Fire services and their contractors need to put a sealed extinguishing canister onto fires that crews cannot reach on foot. They want an electric six-rotor drone that takes off with the canister, hovers over the fire and drops it nose first and plumb. A specialist maker will sell it by tender. It is a premium product, and dependability comes before price.

Two people carry it in a van, fold it out by hand and load it. They must be able to disable the rotors while they load, and change the battery without tools. Loss of power must never release the canister. With one actuator dead, the drone must still be able to land loaded. It works outdoors in rain, smoke and warm air.

The canister is a given. It weighs 25 kg, is 268 mm across and 610 mm long, and has its centre of mass 262 mm from the nose. It hangs by an 8 mm bar on its axis, 598 mm from the nose. A plunger near the nose (5 mm stem, 13 mm collar) arms it when let out. An 8 mm key on its side fixes its heading.

| Target | Value |
|---|---|
| Rated payload | 30 kg |
| Take-off mass with the 25 kg canister | 55 kg at most |
| Hover with that canister | 15 min |
| Spread, without propeller blades | within 2.3 x 2.1 m |
| Folded, without propeller blades | within 1.2 x 1.1 m |
| Height on the ground | 950 mm at most |
| Ground clearance, loaded | 50 mm at least |
| From travelling to dropping | 5 s at most |
| Air temperature | up to 40 °C |
| Volume | 200 a year |

The designer's answer:

### What has to be lifted, and for how long

I budget 24 kg for the aircraft with its battery, so it takes off at 49 kg with the canister. Hover then needs 49 x 9.81 / 6 = 80 N from each rotor. I size each for 150 N, which is 900 N in all against 481 N of weight. The structure is checked at 155 N per rotor and 300 N on the release.

The spread and the hover time settle the propeller. At 36 inches (914 mm) I expect about 6 kW in loaded hover. A 14-cell, 32 Ah pack holds 51.8 x 32 = 1658 Wh, or 16.6 minutes. With 30 inch propellers the power rises by about 36/30, to 7.2 kW, and the time falls to 13.8 minutes. With 40 inch propellers the arms grow by about 100 mm: the spread comes within 20 mm of its limit, and the folded pods would hang barely 10 mm off the floor. So the rotors stand 975 mm from the centre and from each other, with 61 mm between tips.

Each rotor is driven directly. Full thrust takes 6 N m, so hover asks for about 6 x 80 / 150 = 3.2 N m. The motor is rated for 5, so full thrust is for short bursts only; the peak is 9.4. Two 6001 bearings carry the 12 mm shaft. Vanes in the bell draw air up through the windings.

### A canister too tall to stand under the aircraft

Held upright under battery and hub, the canister makes a stack of 1007 mm from its nose to the canopy's crest. That breaks the 950 mm limit before any ground clearance is added, so longer legs lose. I hang the canister in a cradle that tilts. It lies level for take-off, transit and landing, and stands upright for the drop. Upright, its nose is 154 mm below the feet. Level, the hoops clear the ground by 218 - 157 = 61 mm.

The tilt axis is 110 mm from the canister's centre of mass, so 30 kg asks for 30 x 9.81 x 0.11 = 32 N m when level, and the cradle itself adds about 1. Two servos of 2.5 N m, each geared 77 to 11, give 35 N m before losses and about 34 after. They turn the cradle at 30 degrees a second. Level, two sprung 8 mm bolts at 48 mm radius hold it without power, at about 340 N each. The level load also moves the centre of mass 56 mm forward. The four front and rear rotors trim that with about 8 N each, and the skids reach 304 mm forward.

Each trunnion runs in a spherical bearing, since the leaning legs will not line up exactly. Each pinion has its own ball bearing, which eases the tooth load on the servo. A hollow 6061 cross bar between two legs carries each trunnion block.

### Letting go only on command

A steel hook holds the canister's bar. Its bill slopes 25 degrees, so the load itself pushes it open. A round pawl on a servo blocks the hook's tail. The tail presses through the servo's axis with about 134 N, so no motor torque is needed to stay shut. A plain servo-held hook would have to resist about 6 N m all the time, and would drop the canister when power failed.

Eighteen acetal rollers on six rails guide the canister out. A notch in the lower hoop takes its key, and a fork holds the arming plunger in until the drop. On the ground a knurled screw stands behind the hook.

### Arms that fold down, with thrust closing the joint

Sideways folding fails: the fold pins are 446 mm apart, and each outer arm reaches 593 mm from its pin, into its neighbour. Folding up would stand the arms over 1.3 m high. So they fold down, with the pin under the tube. Plumb, they would span 1178 mm; 5 degrees past plumb they span about 1090.

Full thrust puts 155 x 0.529 = 82 N m on the joint and presses the sleeves together above the pin. The latch therefore carries only the arm's weight, about 9 N m, and landing shocks. Its lever is set to draw 600 N at 59.5 mm, or 36 N m. An eccentric keeper resets that draw as the joint wears, and a sprung catch holds the lever shut.

The outer arm is a 38 x 35 mm carbon tube. At the sleeve's mouth it sees 155 x 0.461 = 71 N m, or 48 MPa. Set screws through cross holes keep each rotor's axis upright.

### Hub, legs and blades

Two 2 mm plates of 7075, 40 mm apart, hold the six arm roots between them. Each arm's 130 N m becomes about 3.1 kN in each plate, shared by four close-fitting M4 screws. Legs and skids are 24 x 21 mm carbon tube, clamped and cross-pinned, because the payload hangs on the legs in flight.

The blades pivot on 8 mm shoulders. At 3375 rpm a 0.11 kg blade, centred 0.19 m out, pulls about 2.6 kN, or 27 MPa on its 12 mm cuff.

### Making 200 a year

The arm roots, 1200 a year, are investment castings in A356: hollow, and blending from a rectangle to a round end. Laid-up carbon would be lighter but needs handwork on every piece. The blades, 2400 a year in two hands, justify moulds in glass-filled nylon; narrow slots keep the thick cuff mouldable. Canopy and lower shell are vacuum-formed ASA with drafted walls. Cage, door, side trays, straps and brackets are laser-cut and bent 5052. Sleeves, pod housings, hoops and rails are milled 6061. Tubes, stators, magnet rings, servos, bearings, battery and avionics are bought.

### Power, leads and the rotor stop

The battery feeds a board between the hub plates, with a 60 A fuse for each arm. Two supply leads, a signal lead and a thin run core pass through each tube, with loose turns as slack for the fold. The controllers are potted in silicone against rain, and a pad takes their heat to the pod's floor.

A locking switch under the nose opens the run cores, so the crew can load with the rotors dead and the servos live. A controller that is already driving holds its own supply up, so a broken core cannot stop a rotor in flight.

### Assembly and service

Motors, pods, folds and cradle are built apart. The roots are bolted between the plates, then legs, cage and cradle follow. Arms and pods go on after them, with their leads plugged in through windows in the upper plate. The battery slides in from behind, and the door shuts on two spring plungers.

### Check against the brief

The model that follows still lacks six changes named here: a larger pack, tilt clutches, ramps for the locks, a check of the pawl before arming, more thrust from each rotor and a landing mode for a dead one. All six hold up its release.

**Payload, 30 kg:** met on thrust, 900 N against 578 N at the heavier mass below, with the larger pack. At full thrust the load pulls 30 x 900 / 58.9 = 458 N, or 535 N with the stronger rotors below, so release, cradle and legs must be worked out for that, not for 300 N. The tilt drive has little in hand, 34 N m against 33, and is to be tested with 30 kg in hover.
**Take-off mass:** inside by calculation, to be weighed. The budget gives 49 kg. Adding up every piece gives nearer 27.6 kg without the canister, so 52.6 kg, or 53.9 kg with the larger pack that hover needs. That leaves 1.1 kg for the tilt clutches, a bigger cage and stronger arms and plugs. A pack of 10 kg instead of 7 would take it to 55.6 kg and miss.
**Hover:** missed by calculation. At 49 kg a pack run empty gives 16.6 minutes, with little reserve. At 52.6 kg the power rises to about 6.7 kW and the time is 14.9 minutes, a narrow miss that any reserve widens. Mass is the main weakness. The pack must grow to 43 Ah at no more than 8.3 kg, which takes denser cells, 268 Wh/kg against 237: at 53.9 kg and 6.9 kW its 2227 Wh last 19.4 minutes, or 15.5 with a fifth held back. Whether such cells bear the 300 A of full thrust, and the hover time itself, are to be tested. The cage may have to grow with it.
**Spread:** met, 2.08 x 1.82 m of 2.3 x 2.1.
**Folded:** met, about 1.09 x 0.98 m of 1.2 x 1.1. Blades laid back stand out further.
**Height:** met, 853 mm of 950.
**Ground clearance:** met, 61 mm against 50.
**Time to drop:** met by calculation, 3 s of tilt and about 0.3 s for locks and release, of 5 s.
**No release without power:** met by the pawl.
**Landing with one actuator dead:** missed if a tilt servo seizes, if a lock's solenoid dies while the cradle is upright, or if a rotor dies with 30 kg on board; otherwise to be tested. Flight with one rotor dead is unproven. The opposite one must then nearly idle, so four carry about 53.9 x 9.81 / 4 = 132 N each, two of them about 144 N if a front one dies with the canister level, and cannot hold the heading. That is close to their 150 N and above the motors' rated torque, and with 30 kg on board, at 58.9 kg, the two would need about 159 N. Each rotor must therefore give a tenth more than that, about 175 N, for as long as a landing takes, with fuses, plugs and arms to match. The flight controller needs a mode that lands it turning and at once, to be proved on a tether. One tilt servo stalls at about 54 N m against 28, which is enough if the dead one still turns. A seized one blocks the tilt. The crew must then drop the canister and land on cradle brackets that hang some 30 mm below the feet. Each tilt servo needs a clutch that the flight controller can open, so that the live one levels the cradle alone; its mass and room are to be worked out. A dead lock's bolt springs out and stops the cradle about 12 degrees short of level, unlocked and only some 23 mm off the ground, so each ear needs a ramp that pushes it back. If the release servo dies once the fork is open, the canister lands armed, so the pawl must be seen to turn a little before the fork opens.
**Rotor stop and battery change without tools:** met by the locking switch, hand-drawn plungers and plug.
**Carrying and loading by two:** to be tried. The drone with the larger pack is 28.9 kg, or 14.5 kg each, and where they grip it is to be settled.
**Nose first and plumb:** to be tested in wind; the tilt drive holds the cradle upright.
**Rain, smoke and 40 °C:** to be tested. Smoke can blind the laser rangefinder, so how well the drone then holds its height by barometer and satellite receiver is to be tested. The lamps' LEDs have little margin in hot air and may need less current or more cooling.
**Price:** not costed.

The cross bars should yield at about 6 g, an estimate to be proved in drop tests. The nylon blades need a fatigue test.

design.py (build123d, millimetres) builds the pieces and their assembly, and ends with product, the parts list, where each made piece names the folder of its shop programs. Its other words: bodies: what moves as one, the first standing still; joins: how the copies of a body hold; joints: a tree, each at 0 in the pose drawn; stops: copies that meet at the end of a range; couples: gears, screws, belts and cables; springs: their two ends; cables: drawn only; order: each copy with the way it comes from, and how far; show: about six seconds of the product at work; yearly: how many are made in a year; spec: the ratings, loads, sizes and flows of such a product; drives: what moves each axis; tools: tool points with their payload; balances: it walks, flies, swims or balances. Part 1 of 5:

FILE: design.py
"""Firefighting hexacopter with a tilting drop cradle, hovering with its canister upright. The nose points to -y."""
from functools import cache
from math import acos, asin, atan2, cos, degrees, hypot, pi, radians, sin, sqrt, tan

from build123d import *


# ---- Aircraft. Heights are over the underside of the feet.
HOVER = 154  # the feet over the floor: the upright canister hangs below them
ARM_ANGLES = range(0, 360, 60)
ARM_Z, FOLD_R, MOTOR_R = 735, 446, 975
TUBE_D, TUBE_BORE, LEG_D, LEG_BORE, TUBE_PLAY = 38, 35, 24, 21, 0.04
SLIT_W, SLIT_R = 1.5, 20  # pinch slits, and the saw that cuts them
CORNER, LEAD_IN = 3.2, 0.4  # milled inside corners; chamfers at seats
PITCH = {2: 0.4, 2.5: 0.45, 3: 0.5, 4: 0.7, 5: 0.8, 8: 1.25}
CLEAR = {2.5: 2.9, 3: 3.4, 4: 4.5, 5: 5.5}

# ---- Hub
PLATE_T = 2
ROOT_W, ROOT_H, ROOT_IN = 62, 40, 110
ROOT_WALL, ROOT_BORE = 1.5, 34.6  # the wall grows towards the round end
ROOT_ROWS = [(204, 57.5, 39.6, 5), (222, 51.5, 39.2, 8.5), (240, 46, 38.9, 12), (258, 42, 38.7, 15.3), (276, 39.6, 38.5, 17.6), (294, 38.5, 38.4, 18.6), (312, 38.4, 38.4, 18.8)]  # r, wide, high, corner
FLOOR_Z, DECK_Z = ARM_Z - ROOT_H / 2 - PLATE_T, ARM_Z + ROOT_H / 2 + PLATE_T
POST_D, POST_THREAD, POST_HOLE, POST_ACCESS = 8, 10, 4.2, 9  # the screws fit the plates closely and carry shear; the lower shell lets them through
ROOT_POSTS = [(x, y) for x in (122, 154) for y in (-20, 20)]
FREE_POSTS = [(x, y) for x in (-32, 32) for y in (-150, 150)]
ANTENNA_Y, ANTENNA_SPAN = -92, 60
ANTENNA_POSTS = [(0, ANTENNA_Y + s * ANTENNA_SPAN / 2) for s in (-1, 1)]
ROOT_HOLE_R, ROOT_HOLE = 138, (52, 28)  # lightens the plates between the posts of a root
ROOT_WINDOW_R, ROOT_WINDOW = 132, (32, 24)  # lightens the root itself, inboard of its outer posts
WINDOW_R, WINDOW_D, CENTRE_WINDOW = 74, 42, 80  # over the arm plugs; under the power board
BOX_WINDOW, PILOT_WINDOW, RADIO_WINDOW = (20, 30), (34, 54), (46, 36)  # the deck is open under its boxes
SWITCH_Y, SWITCH_D, SWITCH_ACCESS = -150, 6, 16  # the rotor stop, under the nose
STOP_PLUG_R, STOP_PLUG_ANGLE, STOP_PLUG_PITCH, STOP_PLUG_H = 41, 210, 2, 8  # its eight-pole plug on the power board
WHIPS = [((-30, 132), 90), ((-107, 103), 180)]  # place and heading of the radio's two antennas, under the hub and clear of battery and door
WHIP_D, WHIP_FOOT, WHIP_L, WHIP_ELBOW = 10, 20, 88, 80
SMA_D, SMA_PITCH, SMA_L, SMA_TOP, SMA_NUT, SMA_HOLE, SMA_ACCESS, SMA_GRIP = 6.35, 25.4 / 36, 11, 10, (8, 1.7), 6.5, 14, 4  # SMA bulkhead socket, 1/4-36
PDB_FLATS, PDB_STAND, PDB_T, PDB_HOLE, BOARD_T = 112, 10, 3, 3.2, 1.6
PDB_TOP, PLUG_R = FLOOR_Z + PDB_STAND + PDB_T, PDB_FLATS / 2 + 3
AUX_PITCH, AUX_DRILL, MAIN_DRILL = 5.4, 1.75, 7
XT60_R, XT60_PITCH, XT60_DRILL = PLUG_R - 15.2, 7.2, 2.7  # the pins of an AMASS XT60PW socket
PDB_SCREWS = [(x, y) for x in (-44, 44) for y in (-25.4, 25.4)]
MAIN_PADS, AUX_R, AUX_ANGLES = [(s * 7.5, s * 9) for s in (1, -1)], 34, (-30, 150, 30)
BOX_ANGLES = (*AUX_ANGLES, 210)
MAIN_LEAD, MAIN_SLOT = 147, (36, 16)  # where the battery leads rise into the hub
BUS_R, BUS_HOLE, BUS_ANGLES = 86, 16, AUX_ANGLES[:2]  # where the payload leads leave it
DECK_INSET, DECK_R, DECK_BOX, RADIO_Y, RADIO, AUTOPILOT = 14, 122, (34, 44, 16), 118, (52, 62, 22), (68, 48, 18)
PORT_R, PORT_HALF, WAIST = 183, 36.5, (144, 74)
SKIRT_Z, CANOPY_WALL, NOTCH_R, NOTCH_D, NOTCH_TRAVEL = -23, 1.5, 198, 63, 12.5
CANOPY_DRAFT = 3
DOME_END = 180
DOME_CREASES = [(60, 90, 44, -58), (100, 66, 34, -60), (132, 60, 68, -112), (149, 47, 84, -132), (200, 22, 60, -118)]  # x and z amidships, and their change towards the ends
NOSE = [(-188, 12), (-135, 100), (-78, 118), (46, 83), (46, 12)]
CHEEK = [(-172, 26), (-131, 88), (-77, 106), (8, 82), (8, 26)]
NOSE_HALF, NOSE_FLARE, NOSE_LEAN, CHEEK_PROUD = 52, 5.6, 8, 4
TAIL = [(58, 78), (68, 86), (104, 76), (150, 48), (150, 30), (58, 30)]
TAIL_HALF, TAIL_FLARE, TAIL_LEAN = 36, 20, 30
COLLAR_T, COLLAR_WEB, RUBBER_FIT = 4, 4, 0.97  # collars and feet are stretched on
LUG_Z, LUG_L, LUG_H, LUG_DEEP, LUG_SCREW = -15, 24, 10, 12, (7, 8)  # canopy lugs
PAN_INSET, PAN_FLANGE, PAN_SLOPE, PAN_DEEP, PAN_T = 3.5, 11, 7, 5, 1

# ---- Fold joint. x runs outward from the fold pin, z up from the arm's axis.
SLEEVE_D, CABLE_BORE, JOINT_X, INNER_END, OUTER_END, INNER_SEAT, OUTER_SEAT = 44, 31, 3, -62, 68, -10, 12
JOINT_STEP, JOINT_STEP_Z, JOINT_GAP = 6, 7, 0.2  # the seam steps outward at 45 degrees; the sleeves bear only above the step, far from the pin
KEEL_W, KEEL_Z, WAIST_Z, PINCH_L, PINCH_Z, PINCH_AT = 20, -29, -22.2, 26, -24.5, (4.5, 21)
SLIT_Z, SLIT_IN = -37, 20
PEG, PEG_HOLE, PEG_IN = (5, 5), 5.1, 20  # set screws that stand in cross holes of root and tube, and keep the rotor's axis upright
PIN_Z, PIN_D, KNUCKLE_R, LUG_END, FORK_W, FORK_ROOF, FORK_BACK, RELIEF_R = -28, 6, 7.5, -15, 10, -19.5, -9.2, 9.5
BUSH_D, BUSH_L, BUSH_FLANGE = 8, 4, (13, 0.8)  # the fold nut pinches the fork on the flanges of two bushes: 6 N m of friction stop a slipping arm before its stop
TONGUE_W = FORK_W - 2 * BUSH_FLANGE[1]
TONGUE_ROOT, TONGUE_BLEND = 15, 10  # under the barrel, the tongue's back slopes out and blends into the keel
CONE_WASHER, CONE_FITTED = (14, 6.4, 1.5), 1.8  # DIN 6796 6, 2 high when free, keeps that pinch
HEEL_L, HEEL_FACE = 14, 2.5  # folded, the tongue's heel lies flat on the floor of a slot in the fork's lug, 9 to 14 from the pin
PAD_W, PAD_Z, PAD_IN, PAD_OUT, EAR_W, EAR_R, EAR_END = 18, 24, -16, 26, 8, 5, 22
LEVER_PIN, KEEPER, CATCH_PIN, SMALL_PIN = (0, 31.5), (15, 30.5), (73, 29), 4
KEEPER_D, KEEPER_END, KEEPER_THROW, KEEPER_GROOVE, KEEPER_SLOT = 6, 4.8, 0.5, (5.2, 3.2), 1  # an eccentric: it is turned until the lever draws 600 N, and locked by a set screw
CAM_SWEEP, CAM_DWELL, CAM_PLAY = 42, 5, 0.3  # the lever's slot draws the keeper in by 0.9, and its last degrees are an arc about the lever's pin
LIP_END, LIP_Z, LIP_W = 74, (23, 25), 6
CATCH_GRIP, CATCH_RAMP, CATCH_LOW = 1.5, 65, 20  # how far the bill reaches under the lip; the slope of its ramp and of the lip's chamfer; its underside
LEVER_W, LEVER_GAP, LEVER_HOLLOW, LEVER_ROOF, CATCH_W, CATCH_ROOF, BRIDGE = 16, 8.4, 12, 38, 10, 36, (51, 63)
SPRING_Z, SPRING_D, SPRING_WIRE, SPRING_SEAT, SPRING_L = 33.5, 4.4, 0.8, 54, 15  # 21 N, which is 4 N at the catch's tail
GRIP_T, ARM_LEADS = 5, [(-3.5, -5.8, 5.2), (3.5, -5.8, 5.2), (0, 5, 3), (-4.5, 2.5, 1.2)]  # the rubber grip at the fold; y, z and d of the leads in it
FOLD_ANGLE, LEVER_ANGLE, CATCH_ANGLE = 95, 49.5, 24.5  # folded, the arms hang a little past plumb

# ---- Pod. x runs outward from the rotor's axis, z up from the arm's axis.
TUBE_END, POD_SHOULDER = 27, 1.5  # the tube stops short of the leads
BOX_X, BOX_W, BOX_Z, BOX_WALL, BOX_FLOOR, BOX_CORNER, LID_T = (-80, 46), 52, (20, 40.5), 1.5, 2, 5, 1.5
RING_D, RING_IN, WEB_W, POD_KEEL_W, POD_KEEL_END = 42, -45, 24, 12, 26
POD_PINCH, POD_PEGS, SCALLOP_D, SCALLOP_Y = (-36, -10, 16), (-9, 9), 10, 22
MOTOR_SCREWS = [(x, y) for x in (-23.5, 23.5) for y in (-21, 21)]
CAP_SCREWS = [(-66, y) for y in (-21, 21)]
BOSS_W, BOSS_Y = 9, 17
ESC_Z, ESC_BOSS_D, ESC_HOLE, FET_X, SIGNAL_PAD, RUN_PAD, LAMP_PAD = 24, 6, 2.7, (-38, -12), 29.2, (27.4, -2.8), 36.5
CAPACITORS = [(x, y) for x in (-71.4, -60.8) for y in (-10.6, 0, 10.6)]
ESC_SCREWS = [(x, y) for x in (-53, 8) for y in (-14, 14)]
WIRE_WAY, WIRE_WAY_X, SUPPLY_PADS = (13, 21), 32, [(33, y) for y in (-7, 7)]
PHASE_HOLE, PHASE_PADS, SUPPLY_DRILL, PHASE_DRILL = 5.8, [(-27, y) for y in (11, 0, -11)], 4.4, 3
BULLET_D, BULLET_SOCKET, BULLET_DEEP, PHASE_SLEEVE = 4, (5, 10), 8, (6, 4, 11)  # the motor plugs into its controller as it is lowered
SHROUD_D, SHROUD_L = 7.4, 14.8  # each socket stands in a shroud that is rooted in the potting, and the pin's sleeve seals its mouth
DRAIN_D, DRAINS = 3, [(-74.5, y) for y in (-20.7, 20.7)]  # through two ledges that are level with the potting
GAP_PAD, POTTING_TOP, FET_H, CAPACITOR_D = (40, 31, 2.5), 28.5, 2.3, 10
PART_ROOMS = [(-51, 0, 5, 20), (-50, -20, 4, 4), (-40.5, -19.5, 8, 4), (-40.5, 19.5, 8, 4), (3.5, 3.5, 16, 28), (-3, -11, 3, 4), (19, -2, 8, 8), (36, 17, 10, 4), (35.5, -17, 15, 12), (22.5, -12.5, 13, 6)]  # x, y, length and width of the controller's groups of chips
LENS_SCREW_X, LENS_HOLE, LENS_SPIGOT, LENS_R, LENS_WALL, LAMP_Z, LAMP_D, LAMP_SCREW, LAMP_HOLE, LAMP_LEAD = 42.5, 2.3, 7, 21.5, 2.2, 4, 31, 11.5, 2.4, 3
CAP_L, CAP_TOP, CAP_H, CAP_WALL, CAP_CREST, CAP_SHOULDER = 30, 20, 14, 1.6, 32, 10.5
MOTOR_Z, MOTOR_D = BOX_Z[1] + LID_T, 104
BASE_R, BASE_T, TOWER_R, STATOR_STEP, TOWER_LIP = 37, 6, 17, (19.5, 13), (12.5, 1.5)
AIR_HOLE, AIR_R, AIR_ANGLES = 9, 29, (68, 90, 112, -68, -90, -112)  # under the windings, beside the lid
SHAFT_D, BEARING_D, BEARING_W, BEARING_STACK, RING_OVER = 12, 28, 8, 31, 17.1  # 6001
STATOR_D, STATOR_H, STATOR_SLOTS, POLES, AIR_GAP = 92, 16, 36, 40, 0.5
COIL_R, COIL_END, COIL_GAP = 34, 3, 1.5  # the air passes between the coils
RING_Z, RING_WALL = (50, 76), 2
BELL_UNDER, BELL_RIM, BELL_TOP, BELL_FLAT, BELL_SPIGOT, BELL_WALL = 82.5, 82, 85, 18, 3.5, 1.8
OUTLET_R, OUTLET_Z = 46, (76.8, 79.8)  # the groove under the bell's rim lets the cooling air out
VANES, VANE_T, VANE_R, VANE_Z = 12, 2, 35, 75  # the bell is a fan: it draws air up through the stator
FLANGE_D, FLANGE_T, SHOULDER_D, PILOT_D, PILOT_TOP, SHAFT_BORE = 30, 4, 15, 10, 90, (7, 30)
PROP_SCREWS = [(10, 0), (0, 10), (-10, 0), (0, -10)]
BLADE_R, YOKE_W, YOKE_T, YOKE_POST, YOKE_POST_D, STRAP_T = 35, 28, 7, (10.5, 17.5), 5, 4
CUFF_T, CUFF_NECK, CUFF_TIP, SHIM_T, SHIM_D, BLADE_PIN, HAT_D, HAT_T, HAT_SEAT, HAT_BORE = 12, 18, 40, 1, 22, 8, 18, 4.3, 1.5, (5.2, 11.2)
WAVE_WASHER, WAVE_GAP = (16, 8.4, 0.5), 0.9  # DIN 137 A 8, and its room under a blade pin's head
CUFF_BORE = 8.1  # reamed
CUFF_SLOT, CUFF_SLOT_R, SIDE_SLOT, MIDDLE_SLOT = (2, 8), 8.6, ((-2.5, 8.2), (14, 7.3), (32, 4.4)), ((6.5, 0), (35, 0))  # narrow slots from below keep the walls mouldable, and leave ribs of full height along the pull
BLADE_Z = BELL_TOP + YOKE_T + SHIM_T + CUFF_T / 2
YOKE_TOP = BLADE_Z + CUFF_T / 2 + SHIM_T
HAT_Z = YOKE_TOP + STRAP_T + WAVE_GAP
# Blade sections: radius, leading edge (ahead, up), trailing edge (ahead, up), thickness. 36 x 12 inch.
BLADE_ROWS = [(49, 11, 1.5, -11, -2.5, 6), (65, 15, 2, -16, -4, 6.5), (85, 21, 3, -28, -8, 6), (110, 25, 4, -40, -12.5, 5.5), (140, 29, 4.5, -47, -15, 5), (170, 31, 4.5, -48, -15, 4.5), (205, 31, 4, -44, -12, 4.2),
              (240, 29, 3.5, -39, -9.5, 4), (280, 26, 3, -33, -7, 3.7), (320, 23, 2.5, -27, -5, 3.4), (360, 20, 2, -22, -3.5, 3), (400, 17, 2, -19, -2, 2.6), (430, 14, 1.5, -15, -1.5, 2.2), (457, 9, 1, -10, -1, 1.8)]
BLADE_EDGE, CAMBER = 0.9, 0.03
BLADE_SWING = round(180 - degrees(atan2(YOKE_POST[0], BLADE_R - YOKE_POST[1]) + asin((YOKE_W + YOKE_POST_D) / 2 / hypot(YOKE_POST[0], BLADE_R - YOKE_POST[1]))))

# ---- Landing gear. On a leg, z runs up the tube from the skid's axis and x points outboard.
SKID_X, SKID_L, LEG_Y, LEG_LEAN, LEG_L = 356, 608, 65, 20, 712
LEG_START = 5  # the leg's end is coped to the skid
FOOT_D, FOOT_BORE, FOOT_L, FOOT_GROOVES = 44, round(LEG_D * RUBBER_FIT, 1), 46, (15.5, 30.5)
SKID_Z, LEAN = FOOT_D / 2, radians(LEG_LEAN)
LEG_REACH = (FLOOR_Z - SKID_Z) / cos(LEAN)
CLAMP_D, CLAMP_GAP, CLAMP_EAR, CLAMP_W, CLAMP_SCREW = 29, 1, 5, 46, 19
SOCKET_L, SOCKET_RIB, SOCKET_ROUND, SOCKET_PINCH, SOCKET_SHIFT = 50, 12, 32, (18, -44), 2
SOCKET_FLOOR = LEG_START + LEG_L - LEG_REACH
SOCKET_X = SKID_X - LEG_REACH * sin(LEAN) + SOCKET_SHIFT
SOCKET_SCREWS = (-18.5, 0, 18.5)
LEG_PIN, LEG_PIN_Z = (4, 28), -32  # through socket and leg: the load hangs on the legs in flight
TEE_L, TEE_H, TEE_EAR_D, TEE_EAR_T, TEE_GAP, TEE_RIM = 46, 42, 6.5, 4.8, 0.4, (30.4, 2.5)
TEE_SCREWS, TEE_PINS = [(16.5, 37), (16.5, 16.5)], (0, 34)  # spring pins through skid and leg
TRAY_Z, TRAY_CLAMP_S, TRAY_CLAMP_L, TONGUE, TRAY_SCREW_X = 496, 521, 14, (46, 14), 146
TRAY_OUTLINE = [(68, 145, 6), (78, 138, 6), (108, 138, 6), (108, 108, 12), (160, 76, 6), (160, 54, 6), (110, 26, 12)]
CAGE_W, CAGE_L, CAGE_H, CAGE_T, CAGE_FOOT = 190, 268, 164, 1.2, 16
VENT_W, VENT_PITCH, VENT_SHORT, VENT_LONG, VENT_SPLIT, VENT_SIDE_Z, VENT_END_Z = 13, 30, 51, 68, 34, 83, 75
STUD_X, SLIDE = 85, (12, 256, 1)  # the battery slides in on strips that cover the studs
CAGE_STUDS = [(s * STUD_X, y) for s in (-1, 1) for y in (-118, 0, 118)]
BATTERY_Z = CAGE_T + SLIDE[2]
DOOR_T, DOOR_TAB = 1.5, (20, 62, 106)
DOOR_HINGE, DOOR_ARM, DOOR_LOW, DOOR_PLAY, DOOR_ANGLE = (124, 8), 6.5, 30, 0.3, 100  # the door falls open backward, out of the battery's way, until its arms lie on the tray
DOOR_PIN, CLINCH_SHANK = (4, 2.5, 3), 0.9  # shoulder, its length, and the length of the M3 thread; the shoulder seats on the clinch nut
DOOR_LATCH, DOOR_EAR, DOOR_GAP = (82, 122), 20, 0.8  # two ears reach over the roof, each with a spring plunger
PLUNGER_PIN, PLUNGER_SHANK, PLUNGER_KNURL, PLUNGER_BODY, PLUNGER_KNOB, PLUNGER_STROKE, PLUNGER_REACH = 5, 8, 0.09, (11, 11), (14, 6), 5, 4.8
BATTERY, BATTERY_Y, PLUG_Z, PLUG = (180, 262, 152), CAGE_T, 124, (36, 26, 30)
FOAM, FOAM_X, FRONT_FOAM, DOOR_FOAM = (20, 4, 25), 74, (20, 137), (44, 137)  # the door squeezes the battery between foam pads
SIDE_FOAM, SIDE_FOAM_Z, ROOF_FOAM, ROOF_FOAM_X = (5, 220, 6), (15, 146), (10, 220, 11), 72  # slick foam strips hold it sideways and down
CAGE_TAB, CAGE_TAB_X = 16, 68  # the front wall's tabs stand in the tray

# ---- Cradle. z is the aircraft's, with the canister upright.
TILT_Z, TILT_ANGLE = 218, 90
CRADLE_CLAMP_S, CRADLE_CLAMP_L, CRADLE_CLAMP_SCREW = 158, 26, 7
SIDE_Z, SIDE_T, SIDE_IN, SIDE_HALF, SIDE_WALL, SIDE_OUT, SHELF = 196, 2, 176, 42, 16, 296, (222, 88)
BAR_T, BAR_HALF, BAR_FOOT = 7, 50.5, 145  # the cross bar's flange
BAR_IN, BAR_NOSE, BAR_BOX, BAR_WALL, BAR_SOLID, BAR_WEB = 188, 5, 41, 2, 212, 258  # a hollow wedge with one web reaches in from it
FLANGE_SCREWS = [(y, s) for y in (-28, 0, 28) for s in (154, 168)]
HOOP_IN, HOOP_OUT, UPPER_T, LOWER_T, LOWER_Z, GEAR_X, HOOP_PAD = 138, 157, 12, 10, 18, 161, 48
HOOP_POCKET = (13, 7.5, 36)  # wide, deep and degrees: the lower hoop is hollowed from below between its brackets
RAIL_ANGLES, RAIL_R, RAIL_W, RAIL_SLOT, RAIL_PITCH, ROLLER_D, ROLLER_BORE, ROLLER_W = range(30, 360, 60), 144, 14, (26, 7), 32, 19, 4.2, 6.4
RAIL_L = TILT_Z - UPPER_T / 2 - LOWER_Z - LOWER_T
ROLLERS = [RAIL_L / 2 + k * RAIL_PITCH for k in (-2, 0, 2)]
STRAP_ANGLES, STRAP_W, STRAP_R, STRAP_KNEE, STRAP_TOP, STRAP_SCREWS = (-20, 20, 160, 200), 14, 140, 281, (72, 50), (151.5, 57)
MODULE, GEAR_TEETH, PINION_TEETH, SHIFT, GEAR_W, BACKLASH, GEAR_SCREW = 1, 77, 11, 0.4, 10, 0.1, 18  # 7 to 1; the pinion's teeth are shifted out against undercut, and the gear's in
GEAR_HOLE_D, GEAR_HOLE_R, GEAR_HOLE_ANGLES, GEAR_SINK = 17, 24, (90, 222, 270, 318), 11.2
GEAR_HUB = (13, 3.5)  # the trunnion's head clamps the bearing's ball on it
SPLINE, SPLINE_FOOT, PINION_HUB = (25, 5.9, 5.5, 4.5), 0.5, 7.5  # the servo's 25 teeth: over, under and long
PINION_BEARING, PINION_RINGS = (9, 24, 7), (13.8, 17.8)
PINION_Z = -8
PINION_Y = -sqrt((MODULE * (GEAR_TEETH + PINION_TEETH) / 2) ** 2 - PINION_Z ** 2)
TRUNNION_D, TRUNNION_L, TRUNNION_WAY = 10, 20, 17  # the shoulder is shorter than gear and ball together
SWIVEL_D, SWIVEL_W, SWIVEL_BALL = 19, 6, (16, 9)  # spherical plain bearing GE 10 C, which needs no lining up
SNAP_RING, SNAP_GROOVE = (19.6, 16.1, 1), 1.1  # SB 19 keeps it in its seat, so that the cradle ties the legs together
BLOCK_X, BLOCK_L, BLOCK_HALF, BLOCK_TOP, WING_T, WING_END, WING_BACK, WING_TOP = GEAR_X + GEAR_W + 1, 40, 18, 16, 15.5, -82, 22, 6
SWIVEL_X = GEAR_X + GEAR_W + GEAR_HUB[1] + SWIVEL_BALL[1] / 2
SWIVEL_SEAT, PINION_W, PINION_SINK = SWIVEL_X + SWIVEL_W / 2 - BLOCK_X, BLOCK_X - GEAR_X - 1, 6.72  # the hoop's ear passes the pinion and its sunk screw
BLOCK_SCREWS, BLOCK_SINK = [(x, y) for x in (21, 34) for y in (-12, 12)], (8, 5)
STOP_R, STOP_PIN, STOP_GROOVE, OVERTRAVEL = 19, (6, 16), (6.5, 6), 2  # a pin in each gear runs in a groove of its block, and ends the tilt a little past plumb and past the locks
LOCK_R, LOCK_EAR, LOCK_HOLE, LOCK_FOOT = 48, 9, (8.5, 7.5), 10  # level, an ear of the upper hoop stands before each lock
SOLENOID, LOCK_NOSE, LOCK_BOLT, LOCK_STROKE = (20, 32), 12, (8, 34), 7
SERVO, SERVO_END, SERVO_EAR, HORN_D, HORN_H, HORN_SCREW = (40, 20, 38), 10, (54, 7.5, 10), 20, 4.5, 7  # standard servo, holes 48 x 10
SERVO_HOLES = [(SERVO_END - SERVO[0] / 2 + x, y) for x in (-24, 24) for y in (-5, 5)]
BEAM_Z, BEAM_T, BEAM, CHEEK_X, CHEEK_Y = 474, 4, (128, 58), (-8, 21), (3.3, 10)
GUIDE_Y, GUIDE_Z, GUIDE_SLOT, GUIDE_FLARE = 5, (439, 460), 9, 2  # the bail's guide
SAFETY_AT, SAFETY_PARKED = (16.5, 450), 105  # on the ground a knurled screw stands behind the hook; in flight it is parked in the upper hoop
HOOK_T, HOOK_PIN, HOOK_ANGLE, HOOK_BACK = 6, (10, 467), 20, 4
BILL_SLOPE, BILL_TIP, BILL_RAMP = 25, -1, 62  # the load opens the hook at any friction up to 0.7
HOOK_SPRING_AT, HOOK_SPRING = (8.5, -1), (3.4, 0.45, 10)  # d, wire and length
PAWL_T, PAWL_AT, PAWL_R, PAWL_FLAT, PAWL_TOUCH, PAWL_ANGLE = 8, (-46, 459), 11, 4.5, 55, 75
PAWL_LINE = degrees(atan2(HOOK_PIN[1] - PAWL_AT[1], HOOK_PIN[0] - PAWL_AT[0]))
CAN_R, CAN_CENTRE, CAN_SHOULDER, CAN_NECK, CAN_TOP, CAN_SEAMS, BAIL_Z, BAIL_D = 134, -20, 280, (37, 377), 424, (-5, 224, 239, 260), 444, 8
CAN_RIM, CAN_CONE, FIN_ANGLES = 3, (112, 266), (45, 225)  # the tail cone stands in a gutter inside the shoulder's rim
FIN = [(30, 280), (96, 280), (96, 456), (80, 456), (72, 445), (30, 422)]
KEY_ANGLE, KEY_W, KEY_R, KEY_Z, KEY_PLAY = 75, 8, 142, (8, 28, 44), 0.5  # a pointed key on the canister enters a notch of the lower hoop: it goes in one way round
ARMING_ANGLE, SENSOR_ANGLES, BRACKET_T, BRACKET_R, BRACKET_SCREW = -30, (30, 210), 2, 162.5, (147, 19)
FORK_AT, PLUNGER_AT, FORK_T, FORK_ANGLE, SENSOR_Z = (2, -15), (32, -25), 2, 33, -8
FORK_SLOT, FORK_REACH, FORK_GAP, PLUNGER = 8.4, 15, 1, (5, 13)  # slot and gap are wider than the canister's play; stem and collar
BRACKET_HOLES = (7, 7.5, 5)  # how many, pitch and height
FORK_X = BRACKET_R - SERVO_EAR[2] - HORN_H
DROP = 510

UP, DOWN, OUT, IN, LEFT, RIGHT = (0, 0, 1), (0, 0, -1), (1, 0, 0), (-1, 0, 0), (0, 1, 0), (0, -1, 0)
ON = (Align.CENTER, Align.CENTER, Align.MIN)
UNDER = (Align.CENTER, Align.CENTER, Align.MAX)
CUT = Mode.SUBTRACT


def at(point, up=UP):
    """The place at a point whose z axis points that way."""
    return Plane(point, z_dir=up).location


def turned(point, angle):
    return tuple(Vector(*point).rotate(Axis.Z, angle))[:2]


def rounded(*corners):
    """A polygon through (x, y) or (x, y, radius) corners."""
    face = Face(Wire.make_polygon([c[:2] for c in corners]))
    for c in corners:
        if len(c) > 2:
            face = face.fillet_2d(c[2], [face.vertices().sort_by_distance(c[:2])[0]])
    return face if face.normal_at().Z > 0 else -face


def beside(path, away, closed=False):
    """The corners of a path that runs so far to the left of this one."""
    points, out = [Vector(*p[:2]) for p in path], []
    for k, p in enumerate(points):
        ways = [(b - a).normalized() for a, b, there in ((points[k - 1], p, k or closed), (p, points[(k + 1) % len(points)], closed or k + 1 < len(points))) if there]
        mitre = (ways[0] + ways[-1]) / (1 + ways[0].dot(ways[-1]))
        out.append((p.X - away * mitre.Y, p.Y + away * mitre.X))
    return out


def bent(path, t, radius):
    """The section of a sheet whose middle follows the path, with one inside bend radius."""
    turns = [0, *(1 if (b[0] - a[0]) * (c[1] - b[1]) > (b[1] - a[1]) * (c[0] - b[0]) else -1 for a, b, c in zip(path, path[1:], path[2:])), 0]
    left, right = ([(*p, radius + t * (turn != side)) if turn else p for p, turn in zip(beside(path, side * t / 2), turns)] for side in (1, -1))
    return rounded(*right, *left[::-1])


def drill(points, along, d, depth):
    """Holes that start at the points."""
    with Locations(*[at(p, along) for p in points]):
        Cylinder(d / 2, depth, align=ON, mode=CUT)


def tap(points, along, size, depth):
    """Blind threads, with the tap drill's run-out under them."""
    drill(points, along, size, depth)
    drill(points, along, size - PITCH[size], depth + 2.5 * PITCH[size])


def pinch(points, along, size, width):
    """Holes across a slit lug: clear on the head's side, tapped on the other."""
    drill(points, along, CLEAR[size], width / 2)
    drill(points, along, size, width)


def slit(plane, start, end):
    """The cut of the slitting saw, whose centre runs from start to end in that plane."""
    with BuildSketch(plane) as cut:
        SlotArc(Edge.make_line(start, end), 2 * SLIT_R)
    extrude(cut.sketch, amount=SLIT_W / 2, both=True, mode=CUT)


def spun(profile):
    """A body of revolution about z from its (radius, z) corners."""
    with BuildPart() as p:
        with BuildSketch(Plane.XZ):
            add(rounded(*profile))
        revolve(axis=Axis.Z)
    return p.part


def tube(d, bore, length):
    with BuildPart() as p:
        Cylinder(d / 2, length, align=ON)
        Cylinder(bore / 2, length, align=ON, mode=CUT)
    return p.part


# ---------------------------------------------------------------- Hub

def hub_plan(inset=0):
    """The corners of the canopy's rim, anticlockwise: six ports and four waists."""
    corners = [turned((PORT_R, s * PORT_HALF), a) for a in ARM_ANGLES for s in (-1, 1)] + [(sx * WAIST[0], sy * WAIST[1]) for sx in (-1, 1) for sy in (-1, 1)]
    return beside(sorted(corners, key=lambda p: atan2(p[1], p[0])), inset, closed=True)


def hub_outline(inset, radius=4):
    return rounded(*[(*p, radius) for p in hub_plan(inset)])


def lug_places():
    """The four canopy lugs: on the rim, in the middle of each flank, with x pointing out."""
    a, b = Vector(*WAIST), Vector(*turned((PORT_R, -PORT_HALF), 60))
    middle, way = (a + b) / 2, (b - a).normalized()
    return [Plane((sx * middle.X, sy * middle.Y, FLOOR_Z + PLATE_T), x_dir=(sx * way.Y, -sy * way.X, 0), z_dir=UP).location for sx in (1, -1) for sy in (1, -1)]


def lug_screws():
    return [tuple((lug * Pos(-LUG_SCREW[0] - CANOPY_WALL, s * LUG_SCREW[1])).position)[:2] for lug in lug_places() for s in (-1, 1)]


def canopy_screw():
    """On the skirt's outside, in a lug's coordinates."""
    draft = radians(CANOPY_DRAFT)
    return at((-(LUG_Z - SKIRT_Z) * tan(draft), 0, LUG_Z + ROOT_H / 2), (cos(draft), 0, sin(draft)))


def post_points():
    return [turned(p, a) for a in ARM_ANGLES for p in ROOT_POSTS] + FREE_POSTS


def socket_screws():
    return [(s * SOCKET_X, side * LEG_Y + y) for s in (1, -1) for side in (-1, 1) for y in SOCKET_SCREWS]


def bus_leads():
    return [turned((BUS_R, 0), a) for a in BUS_ANGLES]


def ridge(profile, half, flare, lean, inset, edge):
    """A raised feature of the canopy: its side view, between flanks that lean in and flare to the rear."""
    with BuildPart() as p:
        with BuildSketch(Plane.YZ):
            add(rounded(*beside(profile, -inset, closed=True)))
        extrude(amount=PORT_R, both=True)
        for s in (1, -1):
            normal = Vector(s, -tan(radians(flare)), tan(radians(lean))).normalized()
            split(bisect_by=Plane(Vector(s * half, 0, profile[0][1]) - normal * inset, z_dir=normal), keep=Keep.BOTTOM)
        if edge:
            fillet(p.edges() - p.faces().sort_by(Axis.Z)[0].edges(), edge - inset)
    return p.part


@cache
def canopy_body(inset=0, below=0):
    """The canopy as a solid, or with an inset the room inside it; z = 0 on the arms' axes."""
    draft = radians(CANOPY_DRAFT)
    with BuildPart() as dome:
        for end in (-1, 0, 1):
            crest = [(x + abs(end) * dx, z + abs(end) * dz) for x, z, dx, dz in DOME_CREASES]
            with BuildSketch(Plane.XZ.offset(end * DOME_END)):
                add(rounded(*beside([*crest[::-1], *((-x, z) for x, z in crest)], inset * (1 + 0.2 * abs(end))), (-crest[-1][0], -160), (crest[-1][0], -160)))
        loft()
    with BuildPart() as p:
        for z in (SKIRT_Z - below, 125):
            with BuildSketch(Plane.XY.offset(z)):
                add(hub_outline(inset / cos(draft) + (z - SKIRT_Z) * tan(draft), 6 - inset))
        loft(ruled=True)
        add(dome.part.fuse(ridge(NOSE, NOSE_HALF, NOSE_FLARE, NOSE_LEAN, inset, 5), ridge(CHEEK, NOSE_HALF + CHEEK_PROUD + 3, NOSE_FLARE, NOSE_LEAN + 4, inset, 4),
                           ridge(TAIL, TAIL_HALF - TAIL[0][0] * tan(radians(TAIL_FLARE)), TAIL_FLARE, TAIL_LEAN, inset, 0)), mode=Mode.INTERSECT)
    return p.part


def make_canopy():
    with BuildPart() as p:
        add(canopy_body())
        add(canopy_body(CANOPY_WALL, 5), mode=CUT)
        with BuildSketch(Plane.XY.offset(ROOT_H / 2)):  # the arm ports; the collars cover their edges
            with PolarLocations(NOTCH_R, len(ARM_ANGLES)):
                SlotCenterToCenter(NOTCH_TRAVEL, NOTCH_D, rotation=90)
        extrude(amount=-60, mode=CUT)
        for lug in lug_places():
            screw = Plane(Pos(0, 0, -ARM_Z) * lug * canopy_screw())
            drill([screw.origin + screw.z_dir], -screw.z_dir, CLEAR[3], CANOPY_WALL + 2)
    return p.part


@cache
def pan_body(out=0):
    """The dish of the lower shell, upside down: the room in it, or that room with the wall."""
    shift = out * tan(atan2(PAN_DEEP, PAN_SLOPE) / 2)
    with BuildPart() as p:
        for z, inset in ((0, 0), (PAN_DEEP, PAN_SLOPE)):
            with BuildSketch(Plane.XY.offset(z + out)):
                add(hub_outline(PAN_INSET + PAN_FLANGE + inset - shift, 12 - inset + shift))
        loft(ruled=True)
    return p.part


def make_lower_shell():
    """Built upside down, as it is formed: z = 0 lies on the lower plate."""
    with BuildPart() as p:
        with BuildSketch():
            add(hub_outline(PAN_INSET, 6))
        extrude(amount=PAN_T)
        add(pan_body(PAN_T))
        add(pan_body(), mode=CUT)
        with BuildSketch():
            with GridLocations(2 * SOCKET_X, 2 * LEG_Y, 2, 2):
                RectangleRounded(CLAMP_D + 9, CLAMP_W + 3, 6)
            with Locations((0, MAIN_LEAD)):
                SlotOverall(*MAIN_SLOT)
            with Locations([(-x, y) for x, y in bus_leads()]):
                Circle(BUS_HOLE / 2)
            with Locations(lug_screws()):
                Circle(CLEAR[3] / 2)
            with Locations(post_points()):
                Circle(POST_ACCESS / 2)
            with Locations((0, SWITCH_Y)):
                Circle(SWITCH_ACCESS / 2)
            with Locations([(-x, y) for (x, y), _ in WHIPS]):
                Circle(SMA_ACCESS / 2)
        extrude(amount=PAN_DEEP + PAN_T, mode=CUT)
    return p.part


def make_lower_plate():
    with BuildPart() as p:
        with BuildSketch():
            add(hub_outline(PAN_INSET, 6))
            with Locations(post_points()):
                Circle(POST_HOLE / 2, mode=CUT)
            with Locations(socket_screws()):
                Circle(CLEAR[4] / 2, mode=CUT)
            with Locations((0, SWITCH_Y)):
                Circle(SWITCH_D / 2 + 0.15, mode=CUT)
            with Locations([place for place, _ in WHIPS]):
                Circle(SMA_HOLE / 2, mode=CUT)
            with Locations(lug_screws()):
                Circle(CLEAR[3] / 2, mode=CUT)
            with Locations(PDB_SCREWS):
                Circle(4.2 / 2, mode=CUT)  # M3 clinch standoffs
            with Locations(bus_leads()):
                Circle(BUS_HOLE / 2, mode=CUT)
            with Locations((0, MAIN_LEAD)):
                SlotOverall(*MAIN_SLOT, mode=CUT)
            with PolarLocations(WINDOW_R, len(ARM_ANGLES)):
                Circle(WINDOW_D / 2, mode=CUT)
            with PolarLocations(ROOT_HOLE_R, len(ARM_ANGLES)):
                RectangleRounded(*ROOT_HOLE, 10, mode=CUT)
            Circle(CENTRE_WINDOW / 2, mode=CUT)
            with Locations((0, -112), (0, 108)):
                Circle(WINDOW_D / 2 + 3, mode=CUT)
        extrude(amount=PLATE_T)
    return p.part


def make_upper_plate():
    with BuildPart() as p:
        with BuildSketch():
            add(hub_outline(DECK_INSET, 6))
            with Locations(post_points() + ANTENNA_POSTS):
                Circle(POST_HOLE / 2, mode=CUT)
            RectangleRounded(*PILOT_WINDOW, 6, mode=CUT)
            with Locations((0, RADIO_Y)):
                RectangleRounded(*RADIO_WINDOW, 6, mode=CUT)
            with Locations([Rot(0, 0, a) * Pos(DECK_R, 0) for a in BOX_ANGLES]):
                RectangleRounded(*BOX_WINDOW, 6, mode=CUT)
            with PolarLocations(WINDOW_R, len(ARM_ANGLES)):
                Circle(WINDOW_D / 2, mode=CUT)
            with PolarLocations(ROOT_HOLE_R, len(ARM_ANGLES)):
                RectangleRounded(*ROOT_HOLE, 10, mode=CUT)
            with Locations((0, ANTENNA_Y)):
                Circle(WINDOW_D / 2 - 3, mode=CUT)
            with PolarLocations(BUS_R, 2, 30):
                Circle(BUS_HOLE / 2, mode=CUT)
            with Locations(bus_leads()):
                Circle(BUS_HOLE / 2, mode=CUT)
        extrude(amount=PLATE_T)
    return p.part


def make_antenna_shelf():
    with BuildPart() as p:
        with BuildSketch():
            SlotOverall(ANTENNA_SPAN + 14, 30, rotation=90)
            with GridLocations(0, ANTENNA_SPAN, 1, 2):
                Circle(CLEAR[4] / 2, mode=CUT)
        extrude(amount=PLATE_T)
    return p.part


def make_post():
    """Between the hub plates; those in a root are bonded in and take the screws' squeeze."""
    with BuildPart() as p:
        Cylinder(POST_D / 2, ROOT_H, align=ON)
        chamfer(p.edges().filter_by(GeomType.CIRCLE), 0.3)
        tap([(0, 0, 0)], UP, 4, POST_THREAD)
        tap([(0, 0, ROOT_H)], DOWN, 4, POST_THREAD)
    return p.part


def lug_section():
    face = lambda z: -CANOPY_WALL / cos(radians(CANOPY_DRAFT)) - (z - ROOT_H / 2 - SKIRT_Z) * tan(radians(CANOPY_DRAFT))
    return [(-CANOPY_WALL - LUG_DEEP, 0), (face(0), 0), (face(LUG_H), LUG_H), (-CANOPY_WALL - LUG_DEEP, LUG_H)]


def make_canopy_lug():
    screw = Plane(canopy_screw())
    with BuildPart() as p:
        with BuildSketch(Plane.XZ):
            add(rounded(*lug_section()))
        extrude(amount=LUG_L / 2, both=True)
        drill([screw.origin], -screw.z_dir, 3, 2 * LUG_DEEP)
        drill([(-LUG_SCREW[0] - CANOPY_WALL, s * LUG_SCREW[1], 0) for s in (-1, 1)], UP, 3, LUG_H)
    return p.part


@cache
def root_body():
    """As cast, with stock on the spigot; x is the distance from the hub's centre."""
    start, mouth = PORT_R + COLLAR_T, FOLD_R + INNER_END
    with BuildPart() as p:
        for x, *size in [(start, ROOT_W, ROOT_H, 3), *ROOT_ROWS]:
            with BuildSketch(Plane.YZ.offset(x)):
                RectangleRounded(*size)
        loft()
        extrude(p.faces().sort_by(Axis.X)[0], amount=start - ROOT_IN)
        extrude(p.faces().sort_by(Axis.X)[-1], amount=mouth - ROOT_ROWS[-1][0])
        with Locations(at((mouth, 0, 0), OUT)):
            Cylinder(TUBE_D / 2 + 0.5, INNER_SEAT - INNER_END, align=ON)
        with BuildSketch():
            with Locations((ROOT_WINDOW_R, 0)):
                RectangleRounded(*ROOT_WINDOW, 8)
        extrude(amount=ROOT_H, both=True, mode=CUT)
    return p.part


@cache
def root_cores():
    """The room in a root, from each end to its waist."""
    past, waist = 30, ROOT_ROWS[-1][0]
    with BuildPart() as wide:
        for x, w, h, corner in [(ROOT_IN - past, ROOT_W, ROOT_H, 3), (PORT_R + COLLAR_T, ROOT_W, ROOT_H, 3), *ROOT_ROWS]:
            wall = ROOT_WALL + ((ROOT_ROWS[-1][2] - ROOT_BORE) / 2 - ROOT_WALL) * max(x - PORT_R - COLLAR_T, 0) / (waist - PORT_R - COLLAR_T)
            with BuildSketch(Plane.YZ.offset(x)):
                RectangleRounded(w - 2 * wall, h - 2 * wall, corner - wall)
        loft(ruled=True)
    with BuildPart() as narrow:
        with Locations(at((waist, 0, 0), OUT)):
            Cylinder(ROOT_BORE / 2 - 0.05, FOLD_R + INNER_SEAT + past - waist, align=ON)
    return wide.part, narrow.part


def make_arm_root():
    mouth, length = FOLD_R + INNER_END, INNER_SEAT - INNER_END
    with BuildPart() as p:
        add(root_body())
        add(root_cores(), mode=CUT)
        with Locations(at((mouth, 0, 0), OUT)):
            add(tube(2 * TUBE_D, TUBE_D - TUBE_PLAY, length), mode=CUT)
        chamfer(p.faces().sort_by(Axis.X)[-1].outer_wire().edges(), LEAD_IN)
        drill([(x, y, ROOT_H / 2) for x, y in ROOT_POSTS], DOWN, POST_D + 0.1, ROOT_H)
        drill([(mouth + PEG_IN, -TUBE_D / 2, 0)], LEFT, PEG_HOLE, TUBE_D / 2)
    return p.part


def make_root_collar():
    with BuildPart() as p:
        with BuildSketch():
            RectangleRounded(ROOT_W + 2 * COLLAR_WEB, ROOT_H + 2 * COLLAR_WEB, 3)
            RectangleRounded(ROOT_W * RUBBER_FIT, ROOT_H * RUBBER_FIT, 3, mode=CUT)
        extrude(amount=COLLAR_T)
    return p.part


def make_power_board():
    pairs = lambda r, pitch, angles: [turned((r, s * pitch / 2), a) for a in angles for s in (1, -1)]
    with BuildPart() as p:
        with BuildSketch():
            RegularPolygon(PDB_FLATS / 2, 6, major_radius=False, rotation=30)
            for places, d in ((PDB_SCREWS, PDB_HOLE), (MAIN_PADS, MAIN_DRILL), (pairs(XT60_R, XT60_PITCH, ARM_ANGLES), XT60_DRILL), (pairs(AUX_R, AUX_PITCH, AUX_ANGLES), AUX_DRILL)):
                with Locations(places):
                    Circle(d / 2, mode=CUT)
        extrude(amount=PDB_T)
    return p.part


# ---------------------------------------------------------------- Fold joint

def lead_in(point, along, d):
    with Locations(at(point, along)):
        Cone(d / 2 + LEAD_IN, d / 2, LEAD_IN, align=ON, mode=CUT)


def peg_holes(points, width):
    """Across a tube's seat: tapped on this side; the far side shows that the tube is home."""
    drill(points, LEFT, PEG[0], width / 2)
    drill(points, LEFT, PEG[0] - PITCH[PEG[0]], width)


def sleeve_section():
    """The extrusion that both sleeves are cut from."""
    with BuildSketch(Plane.YZ) as s:
        Circle(SLEEVE_D / 2)
        Rectangle(KEEL_W, 0.5 - PIN_Z + HEEL_L, align=(Align.CENTER, Align.MAX))
        Rectangle(PAD_W, PAD_Z, align=(Align.CENTER, Align.MIN))
        Rectangle(EAR_W, LEVER_PIN[1] + EAR_R + 0.5, align=(Align.CENTER, Align.MIN))
        Circle(CABLE_BORE / 2 - 0.5, mode=CUT)
    return s.sketch


def sleeve_seat(end, seat):
    """The tube's seat with its lead-in, the way for the leads, the peg's hole, the pinch screws and the slit."""
    s = 1 if end > 0 else -1
    drill([(end, 0, 0)], (-s, 0, 0), TUBE_D, abs(end - seat))
    drill([(end, 0, 0)], (-s, 0, 0), CABLE_BORE, OUTER_END - INNER_END)
    lead_in((end, 0, 0), (-s, 0, 0), TUBE_D)
    peg_holes([(end - s * PEG_IN, -SLEEVE_D / 2, 0)], SLEEVE_D)
    pinch([(end - s * x, -KEEL_W / 2, PINCH_Z) for x in PINCH_AT], LEFT, 4, KEEL_W)
    slit(Plane.XZ, (end + s * SLIT_R, SLIT_Z), (end - s * SLIT_IN, SLIT_Z))


def pinch_lug(end):
    s = 1 if end > 0 else -1
    return [(end, -15), (end, KEEL_Z, 3), (end - s * PINCH_L, KEEL_Z, 3), (end - s * PINCH_L, WAIST_Z, CORNER)]


def seam(gap=0):
    """Where the sleeves meet, from the keel up."""
    return [(JOINT_X + gap, -SLEEVE_D), (JOINT_X + gap, JOINT_STEP_Z - gap), (JOINT_X + JOINT_STEP, JOINT_STEP_Z + JOINT_STEP - 2 * gap), (JOINT_X + JOINT_STEP, SLEEVE_D)]


def barrel(end, gap=0):
    """A sleeve's round part, from its mouth to the seam."""
    with BuildPart() as p:
        Cylinder(SLEEVE_D / 2, 2 * abs(end), rotation=(0, 90, 0))
        with BuildSketch(Plane.XZ):
            add(rounded(*seam(gap), (end, SLEEVE_D), (end, -SLEEVE_D)))
        extrude(amount=SLEEVE_D, both=True, mode=Mode.INTERSECT)
    return p.part

def make_inner_sleeve():
    flank, face, top = Vector(*turned((0, -KNUCKLE_R), -30)) + Vector(0, PIN_Z), JOINT_X + JOINT_STEP, LEVER_PIN[1] + EAR_R
    with BuildPart() as p:
        add(barrel(INNER_END))
        with BuildSketch(Plane.XZ) as keel:
            add(rounded(*pinch_lug(INNER_END), (LUG_END, WAIST_Z, CORNER), (LUG_END, flank.Y + (flank.X - LUG_END) * tan(radians(30)), 2), (flank.X, flank.Y), (JOINT_X, PIN_Z), (JOINT_X, -15)))
            with Locations((0, PIN_Z)):
                Circle(KNUCKLE_R)
            fillet(keel.vertices().sort_by_distance((JOINT_X, PIN_Z + KNUCKLE_R))[0], CORNER)
        extrude(amount=KEEL_W / 2, both=True)
        with Locations((PAD_IN, 0, PAD_Z)):
            Box(face - PAD_IN, PAD_W, 8, align=(Align.MIN, Align.CENTER, Align.MAX))
        with BuildSketch(Plane.XZ):
            add(rounded((PAD_IN, PAD_Z), (PAD_IN, PAD_Z - 1), (face, PAD_Z - 1), (face, PAD_Z), (LEVER_PIN[0] + EAR_R, PAD_Z, CORNER), (LEVER_PIN[0] + EAR_R, top, EAR_R), (LEVER_PIN[0] - 2.5, top, EAR_R)))
        extrude(amount=EAR_W / 2, both=True)
        with BuildSketch(Plane.YZ.offset(FORK_BACK)):
            with Locations((0, FORK_ROOF - 10)):
                RectangleRounded(FORK_W, 20, 2.1)
        extrude(amount=20, mode=CUT)
        with Locations((0, 0, PIN_Z + HEEL_FACE)):  # the heel's slot
            Box(2 * (HEEL_L + 5), FORK_W, HEEL_L, align=UNDER, mode=CUT)
        drill([(0, -KEEL_W / 2, PIN_Z)], LEFT, PIN_D, KEEL_W)
        drill([(LEVER_PIN[0], -EAR_W / 2, LEVER_PIN[1])], LEFT, SMALL_PIN, EAR_W)
        sleeve_seat(INNER_END, INNER_SEAT)
    return p.part


def lip_section():
    foot = sqrt(SLEEVE_D ** 2 - PAD_W ** 2) / 2 - 0.2
    return rounded((PAD_W / 2, foot), (LIP_W / 2, LIP_Z[1]), (-LIP_W / 2, LIP_Z[1]), (-PAD_W / 2, foot))


def make_outer_sleeve():
    with BuildPart() as lip:
        extrude(Plane.YZ.offset(PAD_OUT) * lip_section(), amount=LIP_END - PAD_OUT)
        with BuildSketch(Plane.XZ):
            add(rounded((PAD_OUT, 0), (OUTER_END, 0), (OUTER_END, LIP_Z[0]), (LIP_END, LIP_Z[0]), (LIP_END, LIP_Z[0] + 0.3), (LIP_END - (LIP_Z[1] - LIP_Z[0] - 0.3) / tan(radians(CATCH_RAMP)), LIP_Z[1]), (OUTER_END - 6, LIP_Z[1]),
                        (OUTER_END - 12, SLEEVE_D / 2 + 0.1, 6), (PAD_OUT + 5, SLEEVE_D / 2 + 0.1, 6), (PAD_OUT, PAD_Z)))
        extrude(amount=PAD_W, both=True, mode=Mode.INTERSECT)
    start, face, top, heel, back = JOINT_X + JOINT_GAP, JOINT_X + JOINT_STEP, LEVER_PIN[1] + EAR_R, PIN_Z - HEEL_L, KNUCKLE_R + 1
    lean = radians(FOLD_ANGLE - 90)
    heel_face = [(down * tan(lean) - HEEL_FACE / cos(lean), PIN_Z - down) for down in (0, HEEL_L)]
    with BuildPart() as p:
        add(barrel(OUTER_END, JOINT_GAP))
        with BuildSketch(Plane.XZ):
            add(rounded(*pinch_lug(OUTER_END), (start, WAIST_Z), (start, -15)))
        extrude(amount=KEEL_W / 2, both=True)
        drill([(0, -SLEEVE_D / 2, PIN_Z)], LEFT, 2 * RELIEF_R, SLEEVE_D)
        with BuildSketch(Plane.XZ) as tongue:
            add(rounded(*heel_face, (2.5, heel, 2), (back, heel + 8, 6), (TONGUE_ROOT, WAIST_Z, TONGUE_BLEND), (22, WAIST_Z), (22, -15), (start, -15), (start, PIN_Z + KNUCKLE_R), (0, PIN_Z + KNUCKLE_R)))
            with Locations((0, PIN_Z)):
                Circle(KNUCKLE_R)
            fillet(tongue.vertices().sort_by_distance((-HEEL_FACE, PIN_Z - KNUCKLE_R))[0], CORNER)
        extrude(amount=TONGUE_W / 2, both=True)
        with Locations((face, 0, PAD_Z)):
            Box(PAD_OUT - face, PAD_W, 8, align=(Align.MIN, Align.CENTER, Align.MAX))
        with BuildSketch(Plane.XZ):
            add(rounded((face, PAD_Z - 1), (PAD_OUT, PAD_Z - 1), (PAD_OUT, PAD_Z), (EAR_END, PAD_Z, CORNER), (EAR_END, top, 3), (face, top, EAR_R)))
        extrude(amount=EAR_W / 2, both=True)
        add(lip.part)
        drill([(0, -TONGUE_W / 2, PIN_Z)], LEFT, BUSH_D, TONGUE_W)
        drill([(KEEPER[0], -EAR_W / 2, KEEPER[1])], LEFT, KEEPER_D, EAR_W)
        drill([(EAR_END, 0, KEEPER[1])], IN, 3, EAR_END - KEEPER[0])
        sleeve_seat(OUTER_END, OUTER_SEAT)
    return p.part


def fold_bush_profile():
    """z = 0 under the flange."""
    r, (flange, thick) = BUSH_D / 2 + 0.015, BUSH_FLANGE
    return [(r - 0.3, BUSH_L), (r, BUSH_L - 0.3), (r, 0), (flange / 2, 0), (flange / 2, 0.3 - thick), (flange / 2 - 0.3, -thick)]


def make_fold_bush():
    """It closes a little when pressed in, and is reamed again in place"""
    return spun([(PIN_D / 2, BUSH_L), *fold_bush_profile(), (PIN_D / 2, -BUSH_FLANGE[1])])


def make_keeper_pin():
    """z = 0 in its middle; its ends stand off towards +x, and one has a screwdriver's slot."""
    r, body, (floor, groove) = KEEPER_D / 2 - 0.02, EAR_W / 2, (size / 2 for size in KEEPER_GROOVE)
    side = [(0, body), (r, body), (r, groove), (floor, groove)]
    with BuildPart() as p:
        add(spun(side + [(x, -z) for x, z in side[::-1]]))
        with Locations((KEEPER_THROW, 0, 0)):
            with Locations(at((0, 0, body)), at((0, 0, -body), DOWN)):
                Cylinder(KEEPER_END / 2, LEVER_W / 2 - body, align=ON)
        with Locations((0, 0, LEVER_W / 2)):
            Box(2 * KEEPER_D, KEEPER_SLOT, KEEPER_SLOT, align=UNDER, mode=CUT)
    return p.part


def make_latch_lever():
    """Its cheeks drop over the keeper's ends and draw the sleeves together. Shut, they stand on the outer sleeve's pad, and the pull passes through the lever's own pin, so no load lifts it."""
    x, z = KEEPER[0] - LEVER_PIN[0], KEEPER[1] + KEEPER_THROW - LEVER_PIN[1]
    with BuildPart() as p:
        with BuildSketch(Plane.XZ):
            add(rounded((-12, 43, 1.5), (-12, 39, 1), (-6, 37, CORNER), (-6, 26, 5.4), (KEEPER[0], PAD_Z), (24, PAD_Z, 2), (27, 30, CORNER), (67, 30, CORNER), (70, 24.8, 3), (78.5, 24.8, 4), (78.5, 37.6, 2)))
            with BuildLine(mode=Mode.PRIVATE):
                way = CenterArc(LEVER_PIN, hypot(x, z) - CAM_PLAY / 2, degrees(atan2(z, x)) + 2, -CAM_SWEEP)
                dwell = (2 + CAM_DWELL) / CAM_SWEEP
                cam = PolarLine(way @ dwell, 10, direction=way % dwell)
            for path in (way, cam):
                SlotArc(path, KEEPER_END + CAM_PLAY, mode=CUT)
            with Locations(LEVER_PIN, CATCH_PIN):
                Circle(SMALL_PIN / 2, mode=CUT)
        extrude(amount=LEVER_W / 2, both=True)
        for x0, x1, wide, roof in ((-20, PAD_OUT + 2, LEVER_GAP, LEVER_ROOF), (20, BRIDGE[0], LEVER_GAP, CATCH_ROOF), (PAD_OUT + 2, BRIDGE[0], LEVER_HOLLOW, CATCH_ROOF), (BRIDGE[1], 90, CATCH_W + 0.3, CATCH_ROOF)):
            with BuildSketch(Plane.XY.offset(roof)):
                with Locations(((x0 + x1) / 2, 0)):
                    RectangleRounded(x1 - x0, wide, CORNER)
            extrude(amount=-20, mode=CUT)
        drill([(BRIDGE[1] + 2, 0, SPRING_Z)], IN, SPRING_D + 0.3, BRIDGE[1] + 2 - SPRING_SEAT)
    return p.part


def make_safety_catch():
    """Its bill lies under the sleeve's lip, and its ramp rides over it as the lever shuts; a finger under the tail frees it and lifts the lever."""
    x, z, nose = *CATCH_PIN, SPRING_SEAT + SPRING_L
    tip, throat, bill = LIP_END - CATCH_GRIP, LIP_END + 1.6, LIP_Z[0] - 0.25
    with BuildPart() as p:
        with BuildSketch(Plane.XZ):
            add(rounded((nose, CATCH_ROOF), (nose, z - 1, 2), (x - 2, z - 3.5, 2), (throat, z - 3.5, 1.3), (throat, bill, 1.3), (tip, bill), (tip, bill - 0.3), (tip + (bill - 0.3 - CATCH_LOW) / tan(radians(CATCH_RAMP)), CATCH_LOW),
                        (x + 5.5, CATCH_LOW, 1.5), (x + 6.5, 28.5, 2), (x + 12, 29, 5), (x + 20, 24.5, 5), (x + 27, 26.5, 0.9), (x + 27, 29, 0.9), (x + 20.5, 27.5, 4), (x + 12, 33, 8), (x + 5, 33, 2), (x, CATCH_ROOF)))
            with Locations(CATCH_PIN):
                Circle(SMALL_PIN / 2, mode=CUT)
        extrude(amount=CATCH_W / 2, both=True)
    return p.part
